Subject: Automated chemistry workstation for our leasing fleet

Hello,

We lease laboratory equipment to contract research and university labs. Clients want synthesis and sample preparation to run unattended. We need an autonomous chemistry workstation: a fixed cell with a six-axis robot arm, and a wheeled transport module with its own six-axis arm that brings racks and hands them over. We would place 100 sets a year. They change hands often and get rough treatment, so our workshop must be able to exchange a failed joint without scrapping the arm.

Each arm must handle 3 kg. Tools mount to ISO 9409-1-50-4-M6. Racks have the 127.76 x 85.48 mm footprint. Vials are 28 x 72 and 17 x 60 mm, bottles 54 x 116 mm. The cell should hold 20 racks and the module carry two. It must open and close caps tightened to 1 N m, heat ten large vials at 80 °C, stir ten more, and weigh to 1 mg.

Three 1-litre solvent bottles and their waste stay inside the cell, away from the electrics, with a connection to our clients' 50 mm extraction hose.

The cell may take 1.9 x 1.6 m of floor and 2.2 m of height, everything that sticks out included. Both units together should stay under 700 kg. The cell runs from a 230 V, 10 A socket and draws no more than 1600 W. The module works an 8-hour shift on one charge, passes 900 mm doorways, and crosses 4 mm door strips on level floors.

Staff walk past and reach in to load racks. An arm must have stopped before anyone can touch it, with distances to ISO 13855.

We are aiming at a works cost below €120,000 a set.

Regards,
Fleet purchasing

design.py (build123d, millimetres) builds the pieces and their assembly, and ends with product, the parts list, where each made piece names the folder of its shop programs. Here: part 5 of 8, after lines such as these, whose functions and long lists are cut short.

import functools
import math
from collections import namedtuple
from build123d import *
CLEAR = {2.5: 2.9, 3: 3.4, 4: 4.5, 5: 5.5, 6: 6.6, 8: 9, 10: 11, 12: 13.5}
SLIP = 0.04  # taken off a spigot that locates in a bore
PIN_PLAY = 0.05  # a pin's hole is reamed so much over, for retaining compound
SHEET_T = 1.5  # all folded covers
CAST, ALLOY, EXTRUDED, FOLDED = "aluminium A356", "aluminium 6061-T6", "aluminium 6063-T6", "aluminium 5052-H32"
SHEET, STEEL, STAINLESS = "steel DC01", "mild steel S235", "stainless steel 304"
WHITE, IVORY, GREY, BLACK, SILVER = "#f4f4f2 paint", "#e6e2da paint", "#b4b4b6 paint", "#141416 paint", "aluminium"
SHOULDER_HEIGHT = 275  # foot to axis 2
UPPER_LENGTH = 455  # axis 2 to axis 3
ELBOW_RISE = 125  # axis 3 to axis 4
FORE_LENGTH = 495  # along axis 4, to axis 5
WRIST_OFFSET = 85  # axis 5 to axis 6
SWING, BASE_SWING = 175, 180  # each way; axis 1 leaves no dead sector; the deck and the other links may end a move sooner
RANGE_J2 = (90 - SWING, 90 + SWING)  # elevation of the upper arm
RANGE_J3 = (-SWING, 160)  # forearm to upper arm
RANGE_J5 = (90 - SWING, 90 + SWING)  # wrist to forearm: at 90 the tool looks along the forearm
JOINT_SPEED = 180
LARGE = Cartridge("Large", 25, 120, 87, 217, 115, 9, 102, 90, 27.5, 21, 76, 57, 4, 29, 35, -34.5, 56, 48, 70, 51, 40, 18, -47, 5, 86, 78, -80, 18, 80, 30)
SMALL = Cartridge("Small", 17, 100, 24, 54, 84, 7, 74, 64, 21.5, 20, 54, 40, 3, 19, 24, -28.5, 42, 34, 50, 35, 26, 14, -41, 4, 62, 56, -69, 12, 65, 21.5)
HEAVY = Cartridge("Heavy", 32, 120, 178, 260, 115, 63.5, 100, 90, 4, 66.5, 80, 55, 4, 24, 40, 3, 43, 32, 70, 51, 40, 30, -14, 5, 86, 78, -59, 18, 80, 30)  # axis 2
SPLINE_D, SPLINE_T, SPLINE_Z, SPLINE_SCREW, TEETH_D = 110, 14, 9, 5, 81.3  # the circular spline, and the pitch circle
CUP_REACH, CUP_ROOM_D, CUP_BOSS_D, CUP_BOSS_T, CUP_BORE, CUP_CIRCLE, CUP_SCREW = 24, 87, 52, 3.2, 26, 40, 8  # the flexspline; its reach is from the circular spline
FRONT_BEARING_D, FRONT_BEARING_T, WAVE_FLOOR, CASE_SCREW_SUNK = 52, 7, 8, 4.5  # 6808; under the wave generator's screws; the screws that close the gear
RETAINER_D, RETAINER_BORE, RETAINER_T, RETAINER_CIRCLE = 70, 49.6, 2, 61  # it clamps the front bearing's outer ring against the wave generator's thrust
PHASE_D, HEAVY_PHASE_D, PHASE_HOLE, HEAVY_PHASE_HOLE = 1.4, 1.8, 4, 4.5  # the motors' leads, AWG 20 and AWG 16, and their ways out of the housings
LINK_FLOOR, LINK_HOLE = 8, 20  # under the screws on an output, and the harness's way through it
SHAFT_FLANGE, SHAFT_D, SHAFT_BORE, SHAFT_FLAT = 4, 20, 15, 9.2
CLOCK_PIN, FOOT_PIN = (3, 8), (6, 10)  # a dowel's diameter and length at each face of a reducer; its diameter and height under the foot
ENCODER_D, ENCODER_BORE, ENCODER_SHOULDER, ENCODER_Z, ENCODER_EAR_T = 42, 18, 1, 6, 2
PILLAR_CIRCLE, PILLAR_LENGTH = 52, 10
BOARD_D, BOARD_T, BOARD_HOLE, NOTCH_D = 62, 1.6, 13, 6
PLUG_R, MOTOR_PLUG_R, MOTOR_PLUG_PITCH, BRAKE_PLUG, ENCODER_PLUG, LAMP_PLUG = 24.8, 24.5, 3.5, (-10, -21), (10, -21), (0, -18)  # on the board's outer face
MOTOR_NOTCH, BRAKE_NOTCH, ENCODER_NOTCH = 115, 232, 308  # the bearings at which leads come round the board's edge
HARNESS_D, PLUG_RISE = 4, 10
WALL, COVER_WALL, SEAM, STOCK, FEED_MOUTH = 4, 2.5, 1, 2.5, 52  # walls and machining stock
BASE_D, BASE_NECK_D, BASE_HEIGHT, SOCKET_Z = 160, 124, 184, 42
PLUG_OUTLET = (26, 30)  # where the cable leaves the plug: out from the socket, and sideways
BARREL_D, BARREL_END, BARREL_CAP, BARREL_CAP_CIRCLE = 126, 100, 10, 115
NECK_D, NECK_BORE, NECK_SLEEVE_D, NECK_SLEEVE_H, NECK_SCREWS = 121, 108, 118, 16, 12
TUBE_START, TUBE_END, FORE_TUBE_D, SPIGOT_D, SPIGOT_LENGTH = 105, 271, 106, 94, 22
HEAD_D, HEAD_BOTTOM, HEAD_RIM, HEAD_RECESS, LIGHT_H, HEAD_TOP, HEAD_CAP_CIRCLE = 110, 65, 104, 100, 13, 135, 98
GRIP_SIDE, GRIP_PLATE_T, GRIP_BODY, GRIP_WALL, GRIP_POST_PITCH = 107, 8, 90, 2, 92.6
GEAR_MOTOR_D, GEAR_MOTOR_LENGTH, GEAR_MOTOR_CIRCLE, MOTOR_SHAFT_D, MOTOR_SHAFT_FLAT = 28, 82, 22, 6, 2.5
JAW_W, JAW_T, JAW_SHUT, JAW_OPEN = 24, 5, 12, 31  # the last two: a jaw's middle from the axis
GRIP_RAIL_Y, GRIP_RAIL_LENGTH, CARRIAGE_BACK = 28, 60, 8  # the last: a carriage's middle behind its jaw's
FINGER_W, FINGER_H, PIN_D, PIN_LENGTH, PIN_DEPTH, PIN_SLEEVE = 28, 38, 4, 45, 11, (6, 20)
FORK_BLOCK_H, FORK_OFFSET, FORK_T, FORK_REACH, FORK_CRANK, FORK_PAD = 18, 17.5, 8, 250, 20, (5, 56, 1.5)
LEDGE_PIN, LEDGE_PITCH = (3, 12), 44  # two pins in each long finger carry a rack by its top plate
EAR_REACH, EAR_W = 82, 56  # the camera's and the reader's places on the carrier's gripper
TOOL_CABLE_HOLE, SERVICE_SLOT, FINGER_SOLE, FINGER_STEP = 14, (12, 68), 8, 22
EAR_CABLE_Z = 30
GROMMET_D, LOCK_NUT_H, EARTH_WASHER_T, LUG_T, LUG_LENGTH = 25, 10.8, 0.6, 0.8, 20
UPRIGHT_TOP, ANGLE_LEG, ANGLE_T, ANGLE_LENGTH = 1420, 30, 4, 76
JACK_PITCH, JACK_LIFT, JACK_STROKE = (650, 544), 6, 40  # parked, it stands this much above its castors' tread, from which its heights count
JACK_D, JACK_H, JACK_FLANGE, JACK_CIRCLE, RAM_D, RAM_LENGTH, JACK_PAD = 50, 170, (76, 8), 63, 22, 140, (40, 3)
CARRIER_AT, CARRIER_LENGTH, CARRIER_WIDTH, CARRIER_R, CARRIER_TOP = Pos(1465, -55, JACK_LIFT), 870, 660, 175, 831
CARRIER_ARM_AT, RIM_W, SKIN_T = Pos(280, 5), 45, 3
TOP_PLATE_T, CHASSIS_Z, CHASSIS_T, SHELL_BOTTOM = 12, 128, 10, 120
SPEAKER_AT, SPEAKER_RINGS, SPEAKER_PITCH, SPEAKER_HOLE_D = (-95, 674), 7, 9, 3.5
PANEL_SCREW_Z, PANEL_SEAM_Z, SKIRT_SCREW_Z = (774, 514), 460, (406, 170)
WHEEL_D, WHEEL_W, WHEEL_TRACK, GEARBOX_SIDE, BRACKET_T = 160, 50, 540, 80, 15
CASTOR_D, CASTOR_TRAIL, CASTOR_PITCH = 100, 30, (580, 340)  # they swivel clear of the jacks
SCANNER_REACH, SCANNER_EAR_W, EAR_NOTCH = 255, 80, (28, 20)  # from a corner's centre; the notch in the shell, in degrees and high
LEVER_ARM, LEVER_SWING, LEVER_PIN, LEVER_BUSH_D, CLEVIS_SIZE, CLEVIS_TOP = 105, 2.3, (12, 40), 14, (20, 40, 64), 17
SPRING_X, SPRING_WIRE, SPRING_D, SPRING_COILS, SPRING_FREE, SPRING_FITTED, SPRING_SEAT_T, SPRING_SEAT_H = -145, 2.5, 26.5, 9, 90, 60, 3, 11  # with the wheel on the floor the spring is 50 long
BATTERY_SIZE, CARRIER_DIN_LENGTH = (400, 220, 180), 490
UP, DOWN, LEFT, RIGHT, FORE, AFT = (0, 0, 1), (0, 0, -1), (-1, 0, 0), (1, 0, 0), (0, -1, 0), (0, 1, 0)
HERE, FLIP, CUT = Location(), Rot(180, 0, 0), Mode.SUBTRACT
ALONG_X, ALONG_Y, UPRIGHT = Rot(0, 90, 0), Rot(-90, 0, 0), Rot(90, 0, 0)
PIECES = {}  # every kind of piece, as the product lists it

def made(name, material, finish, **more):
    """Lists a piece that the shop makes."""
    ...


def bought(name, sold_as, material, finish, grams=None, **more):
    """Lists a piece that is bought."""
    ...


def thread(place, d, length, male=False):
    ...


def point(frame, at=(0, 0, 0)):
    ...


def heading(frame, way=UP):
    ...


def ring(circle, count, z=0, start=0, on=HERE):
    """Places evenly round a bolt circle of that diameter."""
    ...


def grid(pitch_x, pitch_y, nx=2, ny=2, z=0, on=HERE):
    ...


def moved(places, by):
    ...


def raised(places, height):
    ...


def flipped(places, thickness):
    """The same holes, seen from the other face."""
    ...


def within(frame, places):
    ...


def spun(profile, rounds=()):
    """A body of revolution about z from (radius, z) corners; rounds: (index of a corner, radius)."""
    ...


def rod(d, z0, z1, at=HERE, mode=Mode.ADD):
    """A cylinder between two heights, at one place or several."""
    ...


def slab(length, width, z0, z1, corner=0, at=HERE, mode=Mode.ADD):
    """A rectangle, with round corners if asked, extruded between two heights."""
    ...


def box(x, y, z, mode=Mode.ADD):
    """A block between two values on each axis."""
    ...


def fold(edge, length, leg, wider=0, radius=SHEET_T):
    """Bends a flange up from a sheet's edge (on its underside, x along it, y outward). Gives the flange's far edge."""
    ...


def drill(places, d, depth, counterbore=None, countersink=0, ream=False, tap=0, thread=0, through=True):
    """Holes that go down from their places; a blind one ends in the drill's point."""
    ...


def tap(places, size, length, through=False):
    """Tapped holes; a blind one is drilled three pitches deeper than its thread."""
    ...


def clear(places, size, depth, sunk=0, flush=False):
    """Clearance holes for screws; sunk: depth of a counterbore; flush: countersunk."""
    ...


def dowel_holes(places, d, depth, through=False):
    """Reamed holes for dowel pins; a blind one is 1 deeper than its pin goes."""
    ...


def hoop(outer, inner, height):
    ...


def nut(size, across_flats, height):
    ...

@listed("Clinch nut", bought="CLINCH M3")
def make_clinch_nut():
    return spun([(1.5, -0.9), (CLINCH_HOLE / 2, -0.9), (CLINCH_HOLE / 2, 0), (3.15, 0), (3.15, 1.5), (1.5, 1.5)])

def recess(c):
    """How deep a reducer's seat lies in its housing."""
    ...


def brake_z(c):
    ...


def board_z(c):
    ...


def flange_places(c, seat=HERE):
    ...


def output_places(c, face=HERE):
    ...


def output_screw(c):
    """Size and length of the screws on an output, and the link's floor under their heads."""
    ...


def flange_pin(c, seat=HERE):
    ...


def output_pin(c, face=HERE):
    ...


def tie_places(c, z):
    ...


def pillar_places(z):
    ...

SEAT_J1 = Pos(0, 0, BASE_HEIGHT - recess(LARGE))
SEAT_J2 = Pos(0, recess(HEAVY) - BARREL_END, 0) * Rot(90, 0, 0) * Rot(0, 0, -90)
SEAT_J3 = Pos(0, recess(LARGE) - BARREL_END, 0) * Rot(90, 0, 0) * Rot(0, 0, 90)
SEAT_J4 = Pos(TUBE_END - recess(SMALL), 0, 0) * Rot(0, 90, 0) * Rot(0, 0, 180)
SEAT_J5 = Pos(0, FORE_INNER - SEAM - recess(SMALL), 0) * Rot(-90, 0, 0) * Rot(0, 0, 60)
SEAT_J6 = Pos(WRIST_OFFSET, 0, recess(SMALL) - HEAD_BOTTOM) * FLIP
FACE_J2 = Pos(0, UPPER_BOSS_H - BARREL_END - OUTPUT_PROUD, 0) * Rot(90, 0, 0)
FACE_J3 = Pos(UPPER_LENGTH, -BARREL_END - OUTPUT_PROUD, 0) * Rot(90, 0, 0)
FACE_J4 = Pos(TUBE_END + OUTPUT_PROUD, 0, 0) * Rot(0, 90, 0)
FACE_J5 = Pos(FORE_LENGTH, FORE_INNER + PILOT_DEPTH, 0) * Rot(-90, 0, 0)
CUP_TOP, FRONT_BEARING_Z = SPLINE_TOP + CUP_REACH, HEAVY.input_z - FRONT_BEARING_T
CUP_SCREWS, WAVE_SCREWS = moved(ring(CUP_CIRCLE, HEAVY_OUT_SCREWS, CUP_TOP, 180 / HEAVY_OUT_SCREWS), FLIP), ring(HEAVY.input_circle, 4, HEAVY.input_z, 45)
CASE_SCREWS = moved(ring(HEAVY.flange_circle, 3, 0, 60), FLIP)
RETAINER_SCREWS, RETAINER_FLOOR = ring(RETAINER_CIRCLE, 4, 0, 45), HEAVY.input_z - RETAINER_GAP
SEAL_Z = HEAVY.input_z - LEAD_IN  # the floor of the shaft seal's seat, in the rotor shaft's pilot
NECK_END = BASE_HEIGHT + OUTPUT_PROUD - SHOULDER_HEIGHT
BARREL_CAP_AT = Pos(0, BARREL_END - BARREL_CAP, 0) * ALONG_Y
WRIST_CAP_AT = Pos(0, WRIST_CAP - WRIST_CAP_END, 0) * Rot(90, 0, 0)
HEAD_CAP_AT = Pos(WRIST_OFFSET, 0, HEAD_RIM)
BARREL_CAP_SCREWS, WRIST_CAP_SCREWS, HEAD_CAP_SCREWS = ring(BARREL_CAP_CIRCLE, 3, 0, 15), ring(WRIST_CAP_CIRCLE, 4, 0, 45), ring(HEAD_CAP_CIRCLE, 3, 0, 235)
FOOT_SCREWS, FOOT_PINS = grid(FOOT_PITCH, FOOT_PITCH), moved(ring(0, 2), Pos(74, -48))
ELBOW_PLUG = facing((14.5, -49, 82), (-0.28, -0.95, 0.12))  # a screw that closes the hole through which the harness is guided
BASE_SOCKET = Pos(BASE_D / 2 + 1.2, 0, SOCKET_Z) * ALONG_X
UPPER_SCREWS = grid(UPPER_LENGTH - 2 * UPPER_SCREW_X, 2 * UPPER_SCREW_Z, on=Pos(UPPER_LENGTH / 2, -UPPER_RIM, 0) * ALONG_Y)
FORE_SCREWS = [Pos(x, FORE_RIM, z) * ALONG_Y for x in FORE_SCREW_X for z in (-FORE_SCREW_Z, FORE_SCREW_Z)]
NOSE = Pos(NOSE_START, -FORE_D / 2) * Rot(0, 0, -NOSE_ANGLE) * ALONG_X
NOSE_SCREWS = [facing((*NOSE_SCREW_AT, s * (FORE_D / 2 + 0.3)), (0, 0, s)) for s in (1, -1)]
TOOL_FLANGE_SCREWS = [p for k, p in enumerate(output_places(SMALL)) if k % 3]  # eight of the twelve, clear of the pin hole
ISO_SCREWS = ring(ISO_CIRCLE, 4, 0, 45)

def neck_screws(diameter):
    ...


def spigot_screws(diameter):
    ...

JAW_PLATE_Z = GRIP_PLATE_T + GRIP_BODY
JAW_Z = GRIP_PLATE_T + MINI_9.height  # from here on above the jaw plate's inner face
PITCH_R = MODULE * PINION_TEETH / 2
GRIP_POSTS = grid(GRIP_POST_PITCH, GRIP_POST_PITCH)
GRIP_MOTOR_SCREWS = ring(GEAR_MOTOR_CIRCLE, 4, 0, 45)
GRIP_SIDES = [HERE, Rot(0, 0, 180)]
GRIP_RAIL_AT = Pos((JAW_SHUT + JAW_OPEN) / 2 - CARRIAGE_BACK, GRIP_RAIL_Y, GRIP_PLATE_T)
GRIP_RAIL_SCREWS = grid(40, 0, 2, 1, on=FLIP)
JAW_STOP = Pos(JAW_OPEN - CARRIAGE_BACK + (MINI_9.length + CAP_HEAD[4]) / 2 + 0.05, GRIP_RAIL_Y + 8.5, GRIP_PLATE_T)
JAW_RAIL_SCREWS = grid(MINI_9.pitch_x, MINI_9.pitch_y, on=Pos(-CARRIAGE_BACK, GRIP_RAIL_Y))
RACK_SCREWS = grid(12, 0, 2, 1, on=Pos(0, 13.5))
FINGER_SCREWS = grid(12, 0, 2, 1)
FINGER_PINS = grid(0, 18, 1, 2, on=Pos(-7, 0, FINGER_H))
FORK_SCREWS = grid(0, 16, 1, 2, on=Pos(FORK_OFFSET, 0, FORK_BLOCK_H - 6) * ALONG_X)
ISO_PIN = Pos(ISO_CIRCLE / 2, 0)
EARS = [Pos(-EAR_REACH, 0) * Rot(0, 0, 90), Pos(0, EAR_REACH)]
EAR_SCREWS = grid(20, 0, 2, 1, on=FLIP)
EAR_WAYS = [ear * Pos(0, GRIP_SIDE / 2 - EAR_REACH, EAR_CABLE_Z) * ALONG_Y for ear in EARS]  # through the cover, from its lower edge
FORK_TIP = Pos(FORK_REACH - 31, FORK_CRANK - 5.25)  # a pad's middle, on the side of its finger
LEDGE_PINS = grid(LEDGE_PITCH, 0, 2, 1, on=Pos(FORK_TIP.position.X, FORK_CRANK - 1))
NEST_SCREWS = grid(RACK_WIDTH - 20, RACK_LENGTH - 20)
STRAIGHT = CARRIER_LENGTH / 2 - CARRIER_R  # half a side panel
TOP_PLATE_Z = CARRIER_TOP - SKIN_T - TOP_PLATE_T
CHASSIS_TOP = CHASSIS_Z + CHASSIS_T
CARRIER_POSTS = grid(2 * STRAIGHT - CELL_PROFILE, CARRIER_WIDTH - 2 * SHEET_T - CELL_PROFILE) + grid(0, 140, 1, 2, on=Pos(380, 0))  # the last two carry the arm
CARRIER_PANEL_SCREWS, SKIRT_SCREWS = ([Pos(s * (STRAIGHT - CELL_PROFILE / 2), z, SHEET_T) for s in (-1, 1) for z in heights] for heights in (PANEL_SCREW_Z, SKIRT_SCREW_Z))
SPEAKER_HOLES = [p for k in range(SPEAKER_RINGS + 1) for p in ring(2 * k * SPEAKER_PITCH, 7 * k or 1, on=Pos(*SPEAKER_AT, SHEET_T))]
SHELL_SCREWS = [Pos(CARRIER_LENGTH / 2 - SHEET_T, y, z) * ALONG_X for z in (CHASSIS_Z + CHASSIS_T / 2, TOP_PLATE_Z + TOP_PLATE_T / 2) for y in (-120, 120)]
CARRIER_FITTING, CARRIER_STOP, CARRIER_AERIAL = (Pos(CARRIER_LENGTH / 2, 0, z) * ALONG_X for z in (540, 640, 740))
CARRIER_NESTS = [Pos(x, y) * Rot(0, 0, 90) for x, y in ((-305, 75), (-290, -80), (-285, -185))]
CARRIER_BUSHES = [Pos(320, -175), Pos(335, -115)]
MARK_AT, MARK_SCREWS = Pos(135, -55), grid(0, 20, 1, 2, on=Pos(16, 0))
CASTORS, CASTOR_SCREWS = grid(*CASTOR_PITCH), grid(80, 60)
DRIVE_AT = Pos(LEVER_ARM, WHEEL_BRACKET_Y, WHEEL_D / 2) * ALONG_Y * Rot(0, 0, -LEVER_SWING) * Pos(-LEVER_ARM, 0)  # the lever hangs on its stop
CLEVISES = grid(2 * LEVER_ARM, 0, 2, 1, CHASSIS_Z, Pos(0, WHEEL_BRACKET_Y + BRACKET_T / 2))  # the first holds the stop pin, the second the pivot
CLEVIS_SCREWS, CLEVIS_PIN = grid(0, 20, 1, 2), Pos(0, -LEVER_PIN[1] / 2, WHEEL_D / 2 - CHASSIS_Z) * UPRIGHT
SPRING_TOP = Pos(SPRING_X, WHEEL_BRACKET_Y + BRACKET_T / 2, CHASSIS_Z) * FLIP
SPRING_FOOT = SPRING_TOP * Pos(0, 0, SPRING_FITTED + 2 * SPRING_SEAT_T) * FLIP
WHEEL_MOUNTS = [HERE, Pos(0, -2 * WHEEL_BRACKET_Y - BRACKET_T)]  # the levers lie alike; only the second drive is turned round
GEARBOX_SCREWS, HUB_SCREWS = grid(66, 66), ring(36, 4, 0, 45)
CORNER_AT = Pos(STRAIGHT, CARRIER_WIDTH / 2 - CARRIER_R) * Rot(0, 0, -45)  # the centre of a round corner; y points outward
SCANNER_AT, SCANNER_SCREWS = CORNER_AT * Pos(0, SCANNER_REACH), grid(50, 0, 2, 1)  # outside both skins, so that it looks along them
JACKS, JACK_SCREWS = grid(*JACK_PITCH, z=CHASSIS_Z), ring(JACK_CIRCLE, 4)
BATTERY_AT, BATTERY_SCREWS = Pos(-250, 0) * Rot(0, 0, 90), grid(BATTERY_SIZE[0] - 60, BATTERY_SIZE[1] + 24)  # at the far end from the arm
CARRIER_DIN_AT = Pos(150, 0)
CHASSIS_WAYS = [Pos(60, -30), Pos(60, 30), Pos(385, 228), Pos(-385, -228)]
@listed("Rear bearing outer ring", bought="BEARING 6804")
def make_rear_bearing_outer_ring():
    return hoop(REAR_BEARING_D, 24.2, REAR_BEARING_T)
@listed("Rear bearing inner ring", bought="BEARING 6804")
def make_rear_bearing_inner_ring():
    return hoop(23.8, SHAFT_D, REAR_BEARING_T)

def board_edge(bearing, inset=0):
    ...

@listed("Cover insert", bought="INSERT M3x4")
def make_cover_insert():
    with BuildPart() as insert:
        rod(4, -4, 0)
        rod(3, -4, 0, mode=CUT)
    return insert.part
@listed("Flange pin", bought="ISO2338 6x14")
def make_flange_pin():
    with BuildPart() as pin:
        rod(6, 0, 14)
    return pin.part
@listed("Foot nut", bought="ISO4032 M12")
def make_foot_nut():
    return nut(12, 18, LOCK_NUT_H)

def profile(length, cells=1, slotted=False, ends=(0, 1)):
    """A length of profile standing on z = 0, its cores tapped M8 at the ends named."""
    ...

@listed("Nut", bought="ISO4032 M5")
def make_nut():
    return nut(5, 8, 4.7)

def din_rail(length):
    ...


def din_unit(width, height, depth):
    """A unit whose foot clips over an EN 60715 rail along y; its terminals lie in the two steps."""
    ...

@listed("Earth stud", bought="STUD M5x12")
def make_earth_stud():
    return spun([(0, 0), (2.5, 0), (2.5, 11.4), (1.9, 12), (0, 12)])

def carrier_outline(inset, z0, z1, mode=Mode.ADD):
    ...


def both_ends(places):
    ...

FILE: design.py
@made("Chassis", STEEL, "dark grey paint")
def make_chassis():
    with BuildPart() as plate:
        carrier_outline(SHEET_T, CHASSIS_Z, CHASSIS_TOP)
        slab(SCANNER_EAR_W, SCANNER_REACH + SCANNER_EAR_W, CHASSIS_Z, CHASSIS_TOP, 16, both_ends([CORNER_AT * Pos(0, SCANNER_REACH / 2)]))  # ears that carry and shield the scanners
        drill(raised(JACKS, CHASSIS_T), JACK_D + 1, CHASSIS_T)
        tap([j * p for j in JACKS for p in raised(JACK_SCREWS, CHASSIS_T)], 5, CHASSIS_T, through=True)
        slab(WHEEL_D, WHEEL_W + 14, CHASSIS_Z, CHASSIS_TOP, 8, grid(0, WHEEL_TRACK, 1, 2), CUT)
        drill(raised(CHASSIS_WAYS, CHASSIS_TOP), GROMMET_D, CHASSIS_T)
        clear(raised(CARRIER_POSTS, CHASSIS_TOP) + [m * c * p for m in WHEEL_MOUNTS for c in CLEVISES for p in raised(CLEVIS_SCREWS, CHASSIS_T)], 8, CHASSIS_T)
        tap(moved(WHEEL_MOUNTS, SPRING_TOP), 5, CHASSIS_T, through=True)
        clear(raised(both_ends(within(SCANNER_AT, SCANNER_SCREWS)), CHASSIS_TOP), 5, CHASSIS_T)
        tap([c * p for c in CASTORS for p in raised(CASTOR_SCREWS, CHASSIS_TOP)], 8, CHASSIS_T, through=True)
        tap(raised(within(BATTERY_AT, BATTERY_SCREWS), CHASSIS_TOP), 6, CHASSIS_T, through=True)
        tap(within(CARRIER_DIN_AT, grid(0, CARRIER_DIN_LENGTH - 30, 1, 2, CHASSIS_TOP)), 4, CHASSIS_T, through=True)
        tap(both_ends(SHELL_SCREWS[:2]), 4, 10)
    return plate.part


@made("Carrier post", EXTRUDED, SILVER)
def make_carrier_post():
    with BuildPart() as post:
        profile(TOP_PLATE_Z - CHASSIS_TOP, slotted=True)
    return post.part


def top_fixings():
    """What is screwed to the carrier's top, by thread size."""
    return {8: within(CARRIER_ARM_AT, FOOT_SCREWS), 4: [at * p for at in CARRIER_NESTS for p in NEST_SCREWS] + within(MARK_AT, MARK_SCREWS)}


@made("Top plate", ALLOY, SILVER)
def make_top_plate():
    top = TOP_PLATE_Z + TOP_PLATE_T
    with BuildPart() as plate:
        carrier_outline(SHEET_T, TOP_PLATE_Z, top)
        clear(raised(CARRIER_POSTS, top), 8, TOP_PLATE_T, flush=True)
        drill(raised(CARRIER_BUSHES, top), GROMMET_D, TOP_PLATE_T)
        for size, places in top_fixings().items():
            tap(raised(places, top), size, TOP_PLATE_T, through=True)
        dowel_holes(raised(within(CARRIER_ARM_AT, FOOT_PINS), top), FOOT_PIN[0], FOOT_PIN[1] - SKIN_T)
        tap(both_ends(SHELL_SCREWS[2:]), 4, 10)
    return plate.part


@made("Carrier rim", FOLDED, WHITE)
def make_carrier_rim():
    with BuildPart() as rim:
        carrier_outline(0, 0, SKIN_T)
        carrier_outline(RIM_W, 0, SKIN_T, CUT)
    return rim.part


@made("Work top", FOLDED, GREY)
def make_work_top():
    with BuildPart() as top:
        carrier_outline(RIM_W + 1, 0, SKIN_T)
        drill(raised(CARRIER_BUSHES, SKIN_T), GROMMET_D + 1, SKIN_T)
        clear(raised(within(CARRIER_ARM_AT, FOOT_PINS), SKIN_T), FOOT_PIN[0], SKIN_T)
        for size, places in top_fixings().items():
            clear(raised(places, SKIN_T), size, SKIN_T)
    return top.part

@made("Carrier shell", SHEET, "#f0eeea paint")
def make_carrier_shell():
    top = CARRIER_TOP - SKIN_T - 0.3
    face = Pos(CARRIER_LENGTH / 2, 0, (top + SHELL_BOTTOM) / 2) * Rot(0, -90, 0)
    with BuildPart() as shell:
        slab(top - SHELL_BOTTOM, CARRIER_WIDTH - 2 * CARRIER_R, 0, SHEET_T, at=face)
        for turn in (0, 180):
            fold(face * Rot(0, 0, turn) * Pos(0, CARRIER_WIDTH / 2 - CARRIER_R), top - SHELL_BOTTOM, 4, radius=CARRIER_R - SHEET_T)
        with BuildSketch(Plane(CORNER_AT).offset(SHELL_BOTTOM)):  # the chassis's ear comes through here
            Polygon((0, 0), *((s * SCANNER_REACH * math.tan(math.radians(EAR_NOTCH[0] / 2)), SCANNER_REACH) for s in (1, -1)), align=None)
        extrude(amount=EAR_NOTCH[1], mode=CUT)
        clear(raised(SHELL_SCREWS, SHEET_T), 4, SHEET_T)
        drill([CARRIER_FITTING, CARRIER_STOP, CARRIER_AERIAL], 22.3, SHEET_T)
    return shell.part


@made("Carrier panel", SHEET, IVORY)
def make_carrier_panel():
    with BuildPart() as panel:
        box((6 - STRAIGHT, STRAIGHT - 6), (PANEL_SEAM_Z + SEAM, CARRIER_TOP - SKIN_T - 0.3), (0, SHEET_T))
        clear(CARRIER_PANEL_SCREWS, 5, SHEET_T)
        drill(SPEAKER_HOLES, SPEAKER_HOLE_D, SHEET_T)
    return panel.part


@made("Carrier skirt", SHEET, IVORY)
def make_carrier_skirt():
    with BuildPart() as skirt:
        box((6 - STRAIGHT, STRAIGHT - 6), (SHELL_BOTTOM, PANEL_SEAM_Z - SEAM), (0, SHEET_T))
        clear(SKIRT_SCREWS, 5, SHEET_T)
    return skirt.part


@bought("Speaker", "network loudspeaker 130 with its own amplifier, PoE Ethernet 48 V 15 W, self-adhesive rim", "steel and ferrite", "black plastic", 420)
def make_speaker():
    return spun([(0, -46), (35, -46), (35, -28), (66, -3), (72, -3), (72, 0), (66, 0), (16, -22), (0, -18)])


WHEEL_DRIVE = "wheel drive: servo motor 48 V 400 W with driver, safe torque off, encoder, brake and 20 to 1 planetary gearbox, 22 N m"
CASTOR = "low AGV castor, swivelling, plate 100 x 85, polyurethane tread 100 x 32, 150 kg"


def panel_fitting(outside, behind):
    """A fitting for a 22 mm hole: outside is its profile in front of the panel."""
    return spun([(0, -behind), (9, -behind), (9, -12), (11, -12), (11, 0), *outside])


PANEL_THREAD = [thread(Pos(0, 0, -0.5), 22, 11.5, male=True)]


@bought("Main switch", "key switch, 22 mm hole, 48 V 2 A", "zinc and PA6", "black plastic", 55, threads=PANEL_THREAD)
def make_main_switch():  # it wakes the battery's protection board
    return panel_fitting([(14.5, 0), (14.5, 6), (8, 10), (0, 10)], 40)


@bought("Charge socket", "charging socket with cap, 22 mm hole, 2 poles and pilot, 60 V 15 A", "brass and PA6", "black plastic", 45, threads=PANEL_THREAD)
def make_charge_socket():
    return panel_fitting([(14.5, 0), (14.5, 3), (11, 3), (11, 14), (0, 14)], 24)


@bought("Aerial", "puck aerial 2.4 and 5 GHz, 22 mm hole", "ASA", "white plastic", 50, threads=PANEL_THREAD)
def make_aerial():
    return panel_fitting([(24, 0), (24, 8), (18, 14), (0, 14)], 16)


@bought("Panel nut", "lock nut M22 x 1.5", "brass", "nickel", 9, threads=[thread(Pos(0, 0, 4), 22, 4)])
def make_panel_nut():
    return nut(22, 27, 4)


@made("Wheel lever", ALLOY, SILVER)
def make_wheel_lever():  # y points down
    half, nose, seat = GEARBOX_SIDE / 2, LEVER_ARM + 16, DRIVE_AT.inverse() * SPRING_FOOT
    ledge = [tuple(point(seat, (x, 0, z))[:2]) for x, z in ((-14, -19), (-14, 0), (20, 0))]  # level when the lever hangs
    with BuildPart() as lever:
        with BuildSketch() as outline:
            Polygon((-half - 4, -half), (half + 4, -half), (86, -16), (nose, -16), (nose, 16), (half + 4, half + 2), (-half - 4, half + 2), *ledge, (-nose - 4, -21), (-84, -21), align=None)
            fillet(outline.vertices(), 3)
            Circle(30, mode=CUT)
            with Locations((-LEVER_ARM, 0)):  # its ends meet the stop pin
                SlotOverall(LEVER_PIN[0] + 4 * LEVER_ARM * math.sin(math.radians(LEVER_SWING)), LEVER_PIN[0] + 4, 90, mode=CUT)
        extrude(amount=BRACKET_T)
        drill([Pos(LEVER_ARM, 0, BRACKET_T)], LEVER_BUSH_D, BRACKET_T, ream=True)
        clear(raised(GEARBOX_SCREWS, BRACKET_T), 6, BRACKET_T)
        tap([seat], 5, 10)
    return lever.part


@bought("Lever bush", "wrapped plain bush 12 x 14 x 15, PTFE lined", "steel, bronze and PTFE", "tin", 4.5)
def make_lever_bush():
    return hoop(LEVER_BUSH_D + 0.05, LEVER_PIN[0] + 0.04, BRACKET_T)


@made("Clevis", ALLOY, SILVER)
def make_clevis():
    length, width, height = CLEVIS_SIZE
    with BuildPart() as clevis:
        slab(length, width, -height, 0)
        slab(length, BRACKET_T + 0.6, -height, -CLEVIS_TOP, mode=CUT)
        drill([CLEVIS_PIN], LEVER_PIN[0] + PIN_PLAY, width, ream=True)
        tap(CLEVIS_SCREWS, 8, 11)
    return clevis.part


@bought("Lever pin", "hardened dowel pin 12 m6 x 40, DIN 6325", "bearing steel, hardened", "ground steel", 35)
def make_lever_pin():
    with BuildPart() as pin:
        rod(LEVER_PIN[0], -LEVER_PIN[1], 0)
    return pin.part


@made("Wheel spring", "spring steel", "zinc steel")
def make_wheel_spring():
    return hoop(SPRING_D, SPRING_D - 2 * SPRING_WIRE, SPRING_FITTED)


def spring_seat_profile():
    bore, rim, pilot = CLEAR[5] / 2, SPRING_D / 2 + 0.75, SPRING_D / 2 - SPRING_WIRE - 0.5
    return [(bore, 0), (rim, 0), (rim, SPRING_SEAT_T), (pilot, SPRING_SEAT_T), (pilot, SPRING_SEAT_H - 1), (pilot - 1, SPRING_SEAT_H), (bore, SPRING_SEAT_H)]


@made("Spring seat", ALLOY, SILVER)
def make_spring_seat():
    return spun(spring_seat_profile())


@bought("Wheel drive", WHEEL_DRIVE, "steel and aluminium", BLACK, 3900)
def make_wheel_drive():
    with BuildPart() as case:
        slab(GEARBOX_SIDE, GEARBOX_SIDE, -70, 0, 4)
        slab(60, 60, -195, -70, 6)
        rod(59.7, 0, BRACKET_T)
        rod(50.1, -10, BRACKET_T, mode=CUT)
        tap(GEARBOX_SCREWS, 6, 12)
    return case.part


@bought("Wheel flange", WHEEL_DRIVE, "alloy steel", "bright steel", 560)
def make_wheel_flange():
    with BuildPart() as flange:
        rod(50, -9.9, BRACKET_T + 25)
        rod(20 - SLIP, BRACKET_T + 25, BRACKET_T + 30)
        tap(raised(HUB_SCREWS, BRACKET_T + 25), 6, 14)
    return flange.part


@bought("Drive wheel", f"polyurethane drive wheel {WHEEL_D} x {WHEEL_W}, flange mount, 400 kg", "polyurethane on aluminium", "grey rubber", 1400)
def make_drive_wheel():
    r = WHEEL_D / 2
    with BuildPart() as wheel:
        add(spun([(10, 15), (r - 18, 15), (r - 18, 0), (r, 0), (r, WHEEL_W), (r - 18, WHEEL_W), (r - 18, 25), (10, 25)], [(3, 4), (4, 4)]))
        clear(raised(HUB_SCREWS, 25), 6, 10)
    return wheel.part


@bought("Castor plate", CASTOR, "zinc steel", "zinc steel", 260)
def make_castor_plate():
    with BuildPart() as plate:
        slab(100, 85, -3, 0, 8)
        rod(62, -10, -3)
        rod(14, -18, -10)
        rod(22, -20, -18)
        clear(moved(CASTOR_SCREWS, Pos(0, 0, -3) * FLIP), 8, 3)
    return plate.part


@bought("Castor fork", CASTOR, "zinc steel", "zinc steel", 300)
def make_castor_fork():
    axle = (-CASTOR_TRAIL, CASTOR_D / 2 - CHASSIS_Z)
    with BuildPart() as fork:
        with BuildSketch(Plane.XZ):
            Polygon((-30, -10.1), (30, -10.1), (30, -18), (axle[0] + 10, axle[1] - 10), (axle[0] - 12, axle[1] - 10), align=None)
        extrude(amount=21, both=True)
        box((-60, 40), (-18, 18), (-CHASSIS_Z, -17.9), CUT)
        rod(14.1, -18, -10, mode=CUT)
        rod(10, -18, 18, Pos(axle[0], 0, axle[1]) * ALONG_Y)
    return fork.part


@bought("Castor wheel", CASTOR, "polyurethane on nylon", "grey rubber", 220)
def make_castor_wheel():
    r = CASTOR_D / 2
    return spun([(5.05, -17.9), (12, -17.9), (12, -16), (r, -16), (r, 16), (12, 16), (12, 17.9), (5.05, 17.9)], [(3, 4), (4, 4)])


JACK = f"electric linear actuator for jacking, {JACK_STROKE} mm stroke, 1500 N, 8 mm/s, motor 48 V 50 W, with holding brake, encoder, CAN driver and rubber sole"


@bought("Jack case", JACK, "aluminium and steel", BLACK, 1250)
def make_jack_case():
    collar = RAM_LENGTH - CHASSIS_Z - JACK_LIFT
    with BuildPart() as case:
        rod(JACK_D, 0, JACK_H)
        chamfer(case.edges().group_by(Axis.Z)[-1], 1)
        rod(JACK_FLANGE[0], -JACK_FLANGE[1], 0)
        rod(RAM_D + 14, -80, 0)  # the ram's guide
        rod(RAM_D + 0.1, -80, collar, mode=CUT)
        rod(RAM_D + 6.1, collar - 10.02, collar + JACK_STROKE + 0.02, mode=CUT)
        clear(flipped(JACK_SCREWS, JACK_FLANGE[1]), 5, JACK_FLANGE[1])
    return case.part


@bought("Jack ram", JACK, "steel C45", "chrome", 420)
def make_jack_ram():  # z = 0 is the floor
    r, foot, sole = RAM_D / 2, JACK_PAD[0] / 2, JACK_PAD[1]
    return spun([(0, sole), (foot, sole), (foot, sole + 5), (r, sole + 9), (r, RAM_LENGTH - 10), (r + 3, RAM_LENGTH - 10), (r + 3, RAM_LENGTH), (0, RAM_LENGTH)])


@bought("Jack sole", JACK, "rubber NBR", "black rubber", 5)
def make_jack_sole():
    with BuildPart() as sole:
        rod(JACK_PAD[0], 0, JACK_PAD[1])
    return sole.part


@bought("Scanner", "safety laser scanner 275 degrees, protective field to 5 m, 24 V 4 W", "aluminium and PC", "yellow paint", 450)
def make_scanner():
    with BuildPart() as scanner:
        slab(72, 72, -42, 0, 12)
        add(spun([(0, -42), (32, -42), (36, -78), (0, -80)]))
        tap(SCANNER_SCREWS, 5, 10)
    return scanner.part


@bought("Battery", "lithium iron phosphate pack 48 V 40 Ah, 15 cells, with protection board, thermistor and 60 A fuse", "steel case and cells", "blue paint", 22000)
def make_battery():
    length, width, height = BATTERY_SIZE
    with BuildPart() as pack:
        slab(length, width, 0, height, 6)
        slab(length - 30, width + 44, 0, 3, 4)
        rod(14, height, height + 10, grid(60, 0, 2, 1, on=Pos(0, 30 - width / 2)))
        clear(raised(BATTERY_SCREWS, 3), 6, 3)
    return pack.part


@bought("Carrier rail", f"top-hat rail 35 x 7.5, {CARRIER_DIN_LENGTH} long", "zinc steel", "zinc steel", 175)
def make_carrier_rail():
    return din_rail(CARRIER_DIN_LENGTH)


# The pack charges to 54.8 V. The chopper stays off below 58, and so keeps the bus under the 60 V of fuses and socket.
@bought("Carrier chopper", "brake chopper for a 48 V battery, switches at 58 V, with 100 W resistor and thermal cut-out", "aluminium", SILVER, 600)
def make_carrier_chopper():
    return din_unit(50, 125, 110)


@bought("Converter", "rail converter 48 V to 24 V 5 A, 120 W", "aluminium", SILVER, 520)
def make_converter():
    return din_unit(32, 125, 102)


@made("Reference angle", ALLOY, GREY)
def make_reference_angle():
    with BuildPart() as angle:
        box((0, ANGLE_LEG), (-18, 18), (0, ANGLE_T))
        box((0, ANGLE_T), (-18, 18), (0, 2 * ANGLE_LEG))
        clear(raised(MARK_SCREWS, ANGLE_T), 4, ANGLE_T)
        drill([Pos(ANGLE_T, 0, 45) * ALONG_X], 6, ANGLE_T, ream=True)  # the arm finds its zero on this hole
    return angle.part


PENDANT = "teach pendant 10 inch with stop button and enabling switch, 24 V 10 W"


@bought("Pendant body", PENDANT, "PC-ABS", "black plastic", 1100)
def make_pendant_body():
    with BuildPart() as body:
        with BuildSketch(Plane.XY.offset(52)):
            RectangleRounded(230, 170, 30)
        extrude(amount=-52, taper=12)
        slab(190, 124, 52, 67, 6, Pos(12, 0))  # screen
        rod(30, 52, 92, Pos(-96, 45))
        rod(20, 52, 84, Pos(-100, -30))
        with BuildSketch(Plane.XZ.offset(-70), Plane.XZ.offset(-26)):  # the hoops that guard the stop button
            with Locations((-96, 83)):
                RectangleRounded(44, 30, 10)
                RectangleRounded(34, 20, 6, mode=CUT)
        extrude(amount=6)
        slab(90, 26, 18, 42, 10, Pos(0, -80))  # enabling switch
    return body.part


@bought("Pendant bezel", PENDANT, "TPE", "#d8d6d4 plastic", 200)
def make_pendant_bezel():
    with BuildPart() as bezel:
        slab(256, 190, 52, 68, 36)
        fillet(bezel.edges().filter_by(Plane.XY), 6)
        slab(190, 124, 52, 68, 6, Pos(12, 0), CUT)
        rod(30, 52, 68, Pos(-96, 45), CUT)
        rod(20, 52, 68, Pos(-100, -30), CUT)
    return bezel.part


# ======== Assembly: every copy's place, body and step

PLACES, BODIES = {}, {"frame": []}
JOINS, JOINTS, STOPS, SPRINGS, DRIVES, COUPLES, CABLES, TOOL_POINTS, FLOWS = ([] for _ in range(9))
STANDARD = {"Cap": "ISO4762", "Button": "ISO7380", "Flush": "ISO10642"}
ALWAYS_LOCKED = {("Cap", 3, 14), ("Cap", 3, 18), ("Cap", 4, 10), ("Cap", 4, 16), ("Cap", 5, 25), ("Flush", 4, 20), ("Flush", 5, 20), ("Flush", 6, 20), ("Flush", 8, 30)}  # these are stocked with thread lock only


class Group:
    """A sub-assembly: it has a frame, belongs to a body, and keeps the steps in which its pieces go together."""

    lock = ""

    def __init__(self, name, frame=HERE, body="frame"):
        self.name, self.frame, self.body, self.steps = name, frame, body, []

    def copy(self, piece, place=HERE, body=None):
        PLACES.setdefault(piece, []).append(self.frame * place)
        name = f"{piece}-{len(PLACES[piece])}"
        BODIES.setdefault(body or self.body, []).append(name)
        return name

    def step(self, names, way=UP, travel=150, **more):
        self.steps.append({"put": names, "from": heading(self.frame, way), "travel": travel, **more})
        return names

    def put(self, piece, places=HERE, way=UP, travel=150, body=None, **more):
        """One copy, or a list of them, in one step."""
        if isinstance(places, list):
            return self.step([self.copy(piece, p, body) for p in places], way, travel, **more)
        return self.step([self.copy(piece, places, body)], way, travel, **more)[0]

    def screw(self, kind, d, length, places, body=None, reach=10, **more):
        """Screws, each driven along its own axis."""
        piece, ways = f"{kind} screw M{d}x{length}" + (Shaken.lock if (kind, d, length) in ALWAYS_LOCKED else self.lock), {}
        PIECES[piece] = {"bought": f"{STANDARD[kind]} M{d}x{length}"}
        for p in places:
            ways.setdefault(tuple(heading(p)), []).append(p)
        for way, same in ways.items():
            self.put(piece, same, way, length + reach, body, **more)

    def spacers(self, size, length, places, body=None):
        piece = f"Spacer M{size}x{length:g}"
        PIECES[piece] = {"bought": f"round spacer M{size} x {length}, male and female", "material": "aluminium", "finish": SILVER, "grams": round(0.0085 * size ** 2 * length, 1),
                         "threads": [thread(HERE, size, 1.5 * size, male=True), thread(Pos(0, 0, length), size, 3 * size)]}
        return self.put(piece, places, heading(places[0]), 2 * size + 10, body)

    def dowels(self, d, length, places, seat, body=None):
        """Parallel pins, each set in its hole with retaining compound."""
        piece = f"Dowel pin {d}x{length}"
        PIECES[piece] = {"bought": f"ISO2338 {d}x{length}"}
        for pin in self.put(piece, places, heading(places[0]), length + 2, body):
            self.join(pin, seat, "glue")

    def clinch(self, sheet, holes):
        """Self-clinching nuts behind a sheet."""
        for place in flipped(holes, SHEET_T):
            self.join(self.put("Clinch nut", place, heading(place), 5), sheet, "press")

    def grommet(self, sheet, hole):
        self.join(self.put("Sheet grommet", hole, heading(hole), 10), sheet, "snap")

    def unit(self, *parts, way=UP, travel=150):
        """The parts of a bought unit, as (piece, place, body), in one step."""
        return self.step([self.copy(*part) for part in parts], way, travel)

    def add(self, group, way=UP, travel=150):
        self.steps.append({"group": group.name, "steps": group.steps})
        self.step(["@" + group.name], way, travel)

    def add_along(self, group, *path):
        """A sub-assembly that goes in by several moves, given from its place outward."""
        self.steps += [{"group": group.name, "steps": group.steps}, {"put": ["@" + group.name], "path": [list(move) for move in path]}]

    def join(self, first, second, how):
        JOINS.append([first, second, how])

    def joint(self, name, kind, moves, place=HERE, span=None, on=None, **more):
        """A joint along the z of place."""
        at = self.frame * place
        JOINTS.append({"name": name, "type": kind, "on": on or self.body, "moves": moves, "at": point(at), "axis": heading(at), **({"range": [round(v, 1) for v in span]} if span else {}), **more})

    def via(self, at, way, body=None):
        """A point on a cable's way."""
        return [body or self.body, point(self.frame, at), heading(self.frame, tuple(Vector(way).normalized()))]


class Shaken(Group):
    """A sub-assembly that moves or is shaken: its screws are set with thread lock."""

    lock = ", thread lock"


def cable(d, finish, *through):
    CABLES.append({"d": d, "finish": finish, "through": list(through)})


def drive(joint, by, rated, peak, speed, brake=False):
    DRIVES.append({"joint": joint, "by": list(by), "rated": rated, "peak": peak, "speed": speed, "brake": brake})


def backward(way_points):
    return [[body, at, [-v for v in way]] for body, at, way in reversed(way_points)]


def copies(piece, part):
    return [place * part for place in PLACES[piece]]


def housed_gear(unit, c, out, turning, next_body):
    """A bought unit, and the rotor shaft on its input."""
    case, output, wave = unit.step([unit.copy(f"{c.name} reducer case"), unit.copy(f"{c.name} reducer output", out, next_body), unit.copy(f"{c.name} wave generator", body=turning)])
    unit.dowels(*CLOCK_PIN, [flange_pin(c) * Pos(0, 0, CLOCK_PIN[1] / 2) * FLIP], case)
    unit.dowels(*CLOCK_PIN, [output_pin(c, out) * Pos(0, 0, c.out_z - CLOCK_PIN[1] / 2)], output, next_body)
    shaft = unit.put(f"{c.name} rotor shaft", way=DOWN, body=turning)
    unit.screw("Cap", 3, 8, moved(ring(c.input_circle, 3, c.input_z - SHAFT_FLANGE), FLIP), turning)
    return case, output, wave, shaft


def built_gear(unit, c, out, turning, next_body):
    """A component set on its output bearing. The wave generator goes in last, on the rotor shaft and its flange."""
    _, inner = unit.unit(("Output bearing outer ring", HERE), ("Output bearing inner ring", out, next_body))
    unit.dowels(*CLOCK_PIN, [output_pin(c, out) * Pos(0, 0, c.out_z - CLOCK_PIN[1] / 2)], inner, next_body)
    unit.join(unit.put("Centring bush", out, travel=30, body=next_body), inner, "glue")
    cup = unit.put("Flexspline", out, DOWN, body=next_body)
    unit.screw("Cap", CUP_SCREW, 12, within(out, raised(CUP_SCREWS, CUP_BOSS_T)), next_body, 40)
    unit.put("Gear case", way=DOWN)  # the faces from the output bearing to the motor flange are closed with flange sealant, and the cup is filled with grease
    spline = unit.put("Circular spline", way=DOWN)
    drive_end, bearing = Shaken(f"{unit.name} input", unit.frame, unit.body), Pos(0, 0, FRONT_BEARING_Z)
    flange = drive_end.put("Motor flange")
    drive_end.dowels(*CLOCK_PIN, [flange_pin(c) * Pos(0, 0, CLOCK_PIN[1] / 2) * FLIP], flange)
    rings = drive_end.unit(("Front bearing outer ring", bearing), ("Front bearing inner ring", bearing, turning))
    drive_end.put("Bearing retainer", Pos(0, 0, c.input_z), travel=30)
    drive_end.screw("Cap", 3, 8, raised(RETAINER_SCREWS, c.input_z + RETAINER_T))  # crosswise, to 0.6 N m
    sealed = Group(f"{unit.name} sealed shaft", unit.frame, turning)
    shaft = sealed.put(f"{c.name} rotor shaft")
    sealed.join(sealed.put("Shaft seal", Pos(0, 0, SEAL_Z), travel=10), shaft, "press")  # the cable tube, hard chromed and greased, later passes its lip on a fitting cone
    drive_end.add(sealed, DOWN)
    for bearing_ring, seat in zip(rings, (flange, shaft)):
        drive_end.join(bearing_ring, seat, "press")
    wave = drive_end.put(f"{c.name} wave generator", body=turning)
    drive_end.screw("Cap", 3, 14, raised(WAVE_SCREWS, WAVE_FLOOR), turning)
    unit.add(drive_end, DOWN)
    unit.screw("Cap", c.screw, 50, raised(CASE_SCREWS, -CASE_SCREW_SUNK))
    return spline, cup, wave, shaft


def cartridge(name, c, seat, face, body, next_body):
    """One joint, built aside from its reducer backward. seat and face are the reducer's places on its two links."""
    size, turning = c.name, f"{name} rotor"
    unit, out = Shaken(f"{name} cartridge", seat, body), seat.inverse() * face * Pos(0, 0, -c.out_z)
    case, output, wave, shaft = (built_gear if c is HEAVY else housed_gear)(unit, c, out, turning, next_body)
    magnets = unit.put(f"{size} rotor", way=DOWN, body=turning)
    unit.join(magnets, shaft, "glue")
    motor = Group(f"{name} stator", seat, body)
    housing = motor.put(f"{size} motor housing")
    stack, _ = motor.step([motor.copy(f"{size} stator"), motor.copy(f"{size} windings")])
    motor.join(stack, housing, "glue")
    unit.add(motor, DOWN)
    outer, inner = unit.step([unit.copy("Rear bearing outer ring", Pos(0, 0, c.rear_z)), unit.copy("Rear bearing inner ring", Pos(0, 0, c.rear_z), turning)], DOWN)
    unit.join(outer, housing, "press")
    unit.join(inner, shaft, "press")
    _, disc = unit.step([unit.copy(f"{size} brake"), unit.copy(f"{size} brake disc", body=turning)], DOWN)
    unit.screw("Cap", c.screw, c.tie_length, tie_places(c, brake_z(c)))
    unit.put("Encoder pillar", pillar_places(brake_z(c)), DOWN)
    tube, behind = unit.put(f"{size} cable tube", out, travel=180, body=next_body), Pos(0, 0, brake_z(c)) * FLIP
    unit.join(tube, f"Centring bush-{len(PLACES['Centring bush'])}" if c is HEAVY else output, "glue")
    fast, _, slow = unit.unit(("Motor encoder ring", behind, turning), ("Encoder stator", behind), ("Output encoder ring", behind, next_body), way=DOWN)
    unit.join(fast, shaft, "glue")
    unit.join(slow, tube, "glue")
    unit.put("Board pillar", pillar_places(board_z(c) + PILLAR_LENGTH), DOWN)
    unit.put("Drive board", Pos(0, 0, board_z(c)) * FLIP, DOWN)
    unit.screw("Cap", 3, 6, pillar_places(board_z(c) - BOARD_T))
    unit.joint(turning, "hinge", turning)
    COUPLES.append({"follows": turning, "drive": name, "ratio": -c.ratio, "between": [wave, output if name[-1] in "1246" else case], "unit": True})
    drive(name, (stack, magnets), c.rated, c.peak, JOINT_SPEED, brake=True)
    board = Pos(0, 0, board_z(c)) * FLIP * Pos(0, 0, BOARD_T)  # its outer face
    unit.over_board = lambda x, y, height, way: unit.via(point(board, (x, y, height)), way)

    def to_plug(bearing, x, y):
        """Round the board's edge through a notch, and back into a plug."""
        edge = point(board_edge(bearing, 1.2))[:2]
        return [unit.over_board(*edge, -3, DOWN), unit.over_board(*edge, PLUG_RISE, DOWN), unit.over_board(x, y, PLUG_RISE, UP), unit.over_board(x, y, 0, UP)]

    phase = HEAVY_PHASE_D if c is HEAVY else PHASE_D
    apart = phase / PHASE_D
    for k, colour in zip((-1, 0, 1), ("red", "white", "black")):  # the three phases
        way = (apart * 0.8 * k, apart * (0.9 - 1.35 * abs(k)) - c.lead_r)
        cable(phase, f"{colour} plastic", unit.via((*way, c.stack_z - c.stack - c.winding), DOWN), unit.via((*way, brake_z(c)), DOWN), *to_plug(MOTOR_NOTCH - 3 * apart * k, MOTOR_PLUG_PITCH * k, MOTOR_PLUG_R))
    for k in (-1, 1):
        bearing = BRAKE_NOTCH + 1.5 * k
        cable(1.2, "blue plastic", unit.via(point(behind * board_edge(bearing, 3)), DOWN), *to_plug(bearing, BRAKE_PLUG[0] + k, BRAKE_PLUG[1]))
    outward = behind * Rot(0, 0, ENCODER_NOTCH)
    cable(1.2, "grey plastic", unit.via(point(outward, (ENCODER_D / 2, 0, ENCODER_Z + 2)), heading(outward, RIGHT)), *to_plug(ENCODER_NOTCH, *ENCODER_PLUG))
    unit.inlet = [unit.over_board(PLUG_R, 0, height, UP) for height in (PLUG_RISE, 0)]
    unit.outlet = [*(unit.over_board(-PLUG_R, 0, height, DOWN) for height in (0, PLUG_RISE)), unit.over_board(-PLUG_R / 2, 0, PLUG_RISE + PLUG_R / 2, RIGHT),
                   unit.over_board(0, 0, PLUG_RISE, UP), unit.via((0, 0, c.out_z + LINK_FLOOR), UP, next_body)]
    return unit


def seat_cartridge(link, c, seat, unit):
    link.add(unit, heading(seat), 220)
    size, length = (SPLINE_SCREW, 75) if c is HEAVY else (c.screw, c.flange_t + 2 * c.screw - 1)
    link.screw("Cap", size, length, raised(flange_places(c, seat), c.flange_t))


def screw_to_output(link, piece, c, face):
    """A link goes onto an output; a bush guards the harness where it passes."""
    size, length, floor = output_screw(c)
    link.screw("Cap", size, length, raised(output_places(c, face), floor))
    link.join(link.put("Link bush", face * Pos(0, 0, floor), heading(face), 12), piece, "press")


def close_cap(link, piece, at, screws):
    link.put(piece, at, heading(at), 60)
    link.screw("Cap", 3, 8, raised(within(at, screws), 4))

def build_arm(who, foot, pose, turn):
    """A whole arm on its foot; turn is the bearing of its socket. Gives the arm and its tool flange."""
    axis = [f"{who} J{k}" for k in range(1, 7)]
    arm = Shaken(f"{who} arm", foot * Rot(0, 0, turn))
    shoulder = Shaken(f"{who} shoulder", foot * Pos(0, 0, SHOULDER_HEIGHT) * Rot(0, 0, pose.swing), f"{who} shoulder")
    upper = Shaken(f"{who} upper arm", shoulder.frame * Rot(0, -pose.upper, 0), f"{who} upper arm")
    elbow = Shaken(f"{who} elbow", upper.frame * Pos(UPPER_LENGTH, 0, 0) * Rot(0, pose.upper - pose.fore, 0), f"{who} elbow")
    tube = Shaken(f"{who} forearm tube", elbow.frame * Pos(0, 0, ELBOW_RISE), elbow.body)
    fore = Shaken(f"{who} forearm", tube.frame, f"{who} forearm")
    wrist = Shaken(f"{who} wrist", fore.frame * Pos(FORE_LENGTH, 0, 0) * Rot(0, pose.fore, 0), f"{who} wrist")
    hand = Shaken(f"{who} hand", wrist.frame * SEAT_J6 * Pos(0, 0, SMALL.out_z) * Rot(0, 0, -pose.roll), f"{who} hand")
    neck = Shaken(f"{who} neck", shoulder.frame * Pos(0, 0, NECK_END), shoulder.body)

    j1 = cartridge(axis[0], LARGE, arm.frame * SEAT_J1, neck.frame, arm.body, shoulder.body)
    j2 = cartridge(axis[1], HEAVY, shoulder.frame * SEAT_J2, upper.frame * FACE_J2, shoulder.body, upper.body)
    j3 = cartridge(axis[2], LARGE, elbow.frame * SEAT_J3, upper.frame * FACE_J3, elbow.body, upper.body)
    j4 = cartridge(axis[3], SMALL, tube.frame * SEAT_J4, fore.frame * FACE_J4, elbow.body, fore.body)
    j5 = cartridge(axis[4], SMALL, wrist.frame * SEAT_J5, fore.frame * FACE_J5, wrist.body, fore.body)
    j6 = cartridge(axis[5], SMALL, wrist.frame * SEAT_J6, hand.frame, wrist.body, hand.body)
    swing, bend = (pose.swing - turn + 360) % 360 - 180, pose.fore - pose.upper
    j1.joint(axis[0], "hinge", shoulder.body, span=(-BASE_SWING - swing, BASE_SWING - swing))
    j2.joint(axis[1], "hinge", upper.body, span=[a - pose.upper for a in RANGE_J2])
    j3.joint(axis[2], "hinge", elbow.body, span=[a - bend for a in RANGE_J3], on=upper.body)
    j4.joint(axis[3], "hinge", fore.body, span=(-SWING, SWING))
    j5.joint(axis[4], "hinge", wrist.body, FLIP, [a + pose.fore for a in RANGE_J5], on=fore.body)
    j6.joint(axis[5], "hinge", hand.body, span=(pose.roll - SWING, pose.roll + SWING))

    plug = BASE_SOCKET * Rot(0, 0, turn)
    arm.put("Arm base")
    arm.put("Arm socket", BASE_SOCKET, RIGHT, 20)
    arm.put("Arm plug", plug, RIGHT, 20)
    arm.inlet = arm.via(point(plug, (0, -PLUG_OUTLET[1], PLUG_OUTLET[0])), heading(plug, AFT))
    seat_cartridge(arm, LARGE, SEAT_J1, j1)
    screw_to_output(neck, neck.put("Shoulder flange"), LARGE, HERE)
    shoulder.put("Shoulder")
    seat_cartridge(shoulder, HEAVY, SEAT_J2, j2)
    close_cap(shoulder, "Barrel cap", BARREL_CAP_AT, BARREL_CAP_SCREWS)
    neck.add(shoulder)
    neck.screw("Flush", 5, 12, neck_screws(NECK_SLEEVE_D))
    neck.put("Neck sleeve", in_place="opened")  # a closed rubber ring, stretched on

    tube.put("Forearm tube")
    seat_cartridge(tube, SMALL, SEAT_J4, j4)
    elbow.put("Elbow")
    seat_cartridge(elbow, LARGE, SEAT_J3, j3)
    elbow.add(tube, RIGHT)
    elbow.screw("Flush", 5, 12, within(Pos(0, 0, ELBOW_RISE), spigot_screws(FORE_TUBE_D)))
    elbow.screw("Flush", 3, 8, [ELBOW_PLUG])
    close_cap(elbow, "Barrel cap", BARREL_CAP_AT, BARREL_CAP_SCREWS)
    trough = upper.put("Upper arm", way=FORE)
    screw_to_output(upper, trough, HEAVY, FACE_J2)
    upper.add(elbow, AFT)
    screw_to_output(upper, trough, LARGE, FACE_J3)
    upper.put("Upper arm cover", way=FORE)
    for place in raised(UPPER_SCREWS, 8):
        upper.screw("Cap", 4, 16, [place], reach=45)

    wrist.put("Wrist")
    seat_cartridge(wrist, SMALL, SEAT_J5, j5)
    seat_cartridge(wrist, SMALL, SEAT_J6, j6)
    close_cap(wrist, "Wrist cap", WRIST_CAP_AT, WRIST_CAP_SCREWS)
    guide = wrist.put("Light ring", HEAD_CAP_AT)
    wrist.join(wrist.put("LED ring", HEAD_CAP_AT * Pos(0, 0, 4)), guide, "glue")
    wrist.put("Head cap", HEAD_CAP_AT)
    wrist.screw("Cap", 3, 18, raised(within(HEAD_CAP_AT, HEAD_CAP_SCREWS), 14))
    plate = fore.put("Forearm", way=RIGHT)
    screw_to_output(fore, plate, SMALL, FACE_J4)
    nose = Shaken(f"{who} nose", fore.frame, fore.body)
    cover = nose.put("Nose cover")
    for place in raised(NOSE_SCREWS, -WALL - 0.9):
        nose.join(nose.put("Cover insert", place, heading(place), 20), cover, "press")  # melted in
    fore.add(nose, heading(NOSE))
    fore.screw("Flush", 3, 12, NOSE_SCREWS)
    fore.add(wrist, FORE)
    screw_to_output(fore, plate, SMALL, FACE_J5)
    fore.put("Forearm cover", way=AFT)
    fore.screw("Cap", 3, 8, raised(FORE_SCREWS, 4))
    hand.put("Tool flange")
    hand.screw("Cap", SMALL.screw, 14, raised(TOOL_FLANGE_SCREWS, LINK_FLOOR), reach=40)
    arm.steps += neck.steps + upper.steps + fore.steps + hand.steps

    # The harness goes from board to board, through every hollow axis
    plug_2, plug_3 = (recess(c) - BARREL_END - board_z(c) + BOARD_T + PLUG_RISE for c in (HEAVY, LARGE))
    harness = functools.partial(cable, HARNESS_D, "orange plastic")
    harness(arm.via(point(BASE_SOCKET, (0, 0, -12)), LEFT), arm.via((PLUG_R + 13, 0, SOCKET_Z - 16.5), LEFT), *j1.inlet)
    harness(*j1.outlet, shoulder.via((0, 0, -68), UP), shoulder.via((0, 16, -52), AFT), shoulder.via((0, plug_2, -50), AFT), shoulder.via((0, plug_2 + 12.6, -37.4), UP), *j2.inlet)
    harness(*j2.outlet, upper.via((30, -145, 0), RIGHT), upper.via((UPPER_LENGTH - 30, -145, 0), RIGHT), *backward(j3.outlet))
    harness(*backward(j3.inlet), elbow.via((2, plug_3 + 13, 38), UP), elbow.via((8, 42, 55), (0.3, -1, 0.5)),
            elbow.via((30, 18, 100), (1, -0.4, 1.4)), elbow.via((100, 0, ELBOW_RISE + PLUG_R - 3), RIGHT), *j4.inlet)
    harness(*j4.outlet, fore.via((294, 13, 0), (0.1, 1, 0)), fore.via((298, 62, 0), (0.1, 1, 0)), fore.via((322, 86, 0), RIGHT), fore.via((FORE_LENGTH - 18, 86, 0), RIGHT), *backward(j5.outlet))
    harness(*backward(j5.inlet), wrist.via((23, -83, -12), (1, 0, 1)), wrist.via((36, -64, 8), AFT), wrist.via((38, -22, 6), AFT), wrist.via((44, 0, 30), UP), wrist.via((44, 0, 60), UP),
            wrist.via((77, 0, 92), RIGHT), *j6.inlet)
    for k, colour in ((-0.6, "red"), (0.6, "black")):
        cable(1.1, f"{colour} plastic", *(j6.over_board(LAMP_PLUG[0] + k, LAMP_PLUG[1], height, DOWN) for height in (0, PLUG_RISE)), wrist.via((WRIST_OFFSET + k, -36, HEAD_RIM + 4), UP))
    hand.outlet = j6.outlet
    return arm, hand


def build_gripper(name, frame, body, opening, fork=False, camera=False):
    """A two-jaw gripper on an ISO face. opening: a jaw's middle from the axis. Gives its group."""
    grip, top = Shaken(f"{name} gripper", frame, body), Shaken(f"{name} gripper top", frame, body)
    plate = top.put("Camera plate" if camera else "Gripper top")
    top.join(top.put("Flange pin", ISO_PIN * Pos(0, 0, GRIP_PLATE_T - 14)), plate, "glue")
    for piece, ear in zip(("Wrist camera", "Code reader") * camera, EARS):
        top.put(piece, ear * Pos(0, 0, GRIP_PLATE_T))
        top.screw("Cap", 3, 12, within(ear, EAR_SCREWS))
        inside = EAR_REACH - GRIP_SIDE / 2 + 10
        cable(3, "black rubber", *(top.via(point(ear, (0, -y, GRIP_PLATE_T + EAR_CABLE_Z)), heading(ear, FORE)) for y in (20 + 2 * (piece == "Code reader"), inside)),
              top.via(point(ear, (0, GEAR_MOTOR_D / 2 - EAR_REACH, GRIP_PLATE_T + 14)), heading(ear, FORE)))
    grip.add(top, travel=40)
    grip.screw("Cap", 6, 16, raised(ISO_SCREWS, GRIP_PLATE_T))
    grip.spacers(5, GRIP_BODY, raised(GRIP_POSTS, GRIP_PLATE_T))
    shell = Group(f"{name} gripper cover", frame * Pos(0, 0, GRIP_PLATE_T), body)
    cover = shell.put("Fork cover" if fork else "Gripper cover")
    for hole in EAR_WAYS * fork:
        shell.join(shell.put("Cover grommet", hole, heading(hole), 10), cover, "snap")
    grip.add(shell, travel=100)

    works, pinion_body = Shaken(f"{name} jaw drive", frame * Pos(0, 0, JAW_PLATE_Z), body), f"{name} pinion"
    turn, degrees = Rot(0, 0, -math.degrees(opening / PITCH_R)), math.degrees(1 / PITCH_R)
    grip.plate = works.put("Jaw plate")
    kind, rating = ("Gripper motor", (0.6, 1.2, 360)) if fork else ("Vial gripper motor", (1.8, 2.4, 180))
    motor, shaft = works.unit((kind, HERE, body), (f"{kind} shaft", turn, pinion_body), way=DOWN)
    works.screw("Flush", 3, 12, raised(GRIP_MOTOR_SCREWS, GRIP_PLATE_T))
    pinion = works.put("Pinion", turn * Pos(0, 0, GRIP_PLATE_T + 0.5), body=pinion_body)
    works.join(pinion, shaft, "glue")
    works.joint(f"{name} grip", "hinge", pinion_body, FLIP, [degrees * (s - opening) for s in (JAW_SHUT, JAW_OPEN)])
    drive(f"{name} grip", (motor, shaft), *rating, brake=True)
    fingers = []
    for k, side in enumerate(GRIP_SIDES):
        jaw_body, at = f"{name} jaw {k + 1}", side * Pos(opening, 0, JAW_Z)
        works.unit(("Jaw rail", side * GRIP_RAIL_AT, body), ("Jaw carriage", side * Pos(opening - CARRIAGE_BACK, GRIP_RAIL_Y, GRIP_PLATE_T), jaw_body))
        works.screw("Cap", 3, 12, raised(within(side * GRIP_RAIL_AT, GRIP_RAIL_SCREWS), GRIP_PLATE_T))
        works.screw("Cap", 4, 10, [side * JAW_STOP])
        jaw = Shaken(jaw_body, works.frame * at, jaw_body)
        jaw.put("Jaw")
        rack = jaw.put("Jaw rack", way=DOWN)
        jaw.screw("Flush", 3, 12, raised(RACK_SCREWS, JAW_T))
        works.add(jaw)
        finger = Shaken(f"{name} finger {k + 1}", jaw.frame * Pos(0, 0, JAW_T), jaw_body)
        block = finger.put("Fork block" if fork else "Pin finger")
        if fork:
            ahead = FORE if k == 0 else AFT
            blade = finger.put("Fork finger", Location(Plane((FORK_OFFSET + FORK_T / 2, 0, FORK_BLOCK_H - 6), x_dir=ahead, z_dir=Vector(ahead).cross(Vector(UP)))), RIGHT)
            finger.screw("Button", 4, 16, raised(FORK_SCREWS, FORK_T))
            inward = lambda p, x: Location(Plane((x, ahead[1] * p.position.X, FORK_BLOCK_H - 6 + p.position.Y), x_dir=ahead, z_dir=LEFT))
            finger.dowels(*LEDGE_PIN, [inward(p, FORK_OFFSET + FORK_T) for p in LEDGE_PINS], blade)
            finger.join(finger.put("Finger pad", inward(FORK_TIP, FORK_OFFSET), LEFT, 10), blade, "glue")
        else:
            pins = finger.put("Finger pin", raised(FINGER_PINS, -PIN_DEPTH))
            for pin, sleeve in zip(pins, finger.put("Finger sleeve", raised(FINGER_PINS, PIN_LENGTH - PIN_DEPTH - PIN_SLEEVE[1]), travel=30)):
                finger.join(pin, block, "glue")
                finger.join(sleeve, pin, "glue")
        fingers.append(finger)
        works.screw("Flush", 3, 8, raised(within(at, JAW_RAIL_SCREWS), JAW_T), jaw_body)
        works.joint(jaw_body, "slide", jaw_body, at * ALONG_X, (JAW_SHUT - opening, JAW_OPEN - opening))
        COUPLES.append({"follows": jaw_body, "drive": f"{name} grip", "ratio": round(1 / degrees, 5), "between": [rack, pinion]})
    grip.add(works, travel=GRIP_BODY)
    grip.screw("Flush", 5, 20, raised(GRIP_POSTS, JAW_PLATE_Z + GRIP_PLATE_T), reach=40)
    for finger in fingers:
        grip.add(finger, travel=20)
        grip.screw("Cap", 3, 12, within(frame.inverse() * finger.frame, raised(FINGER_SCREWS, FINGER_SOLE)), finger.body, 80)
    grip.socket = works.via((0, 0, -GEAR_MOTOR_LENGTH - 4), UP)
    if not camera:  # on a tool changer, whose contacts feed it
        cable(HARNESS_D, "orange plastic", grip.via((10, 0, -6), (-1, 0, 1)), grip.via((0, 0, GRIP_PLATE_T), UP), grip.socket)
    return grip


def fit_stop_button(group, at):
    """The button goes in from outside, its contacts screw on from inside. Gives their terminals."""
    group.put("Stop button", at, heading(at), 30)
    group.put("Stop contacts", at * Pos(0, 0, -SHEET_T), heading(at, DOWN), 20)
    return group.via(point(at, (0, 0, -45 - SHEET_T)), heading(at))
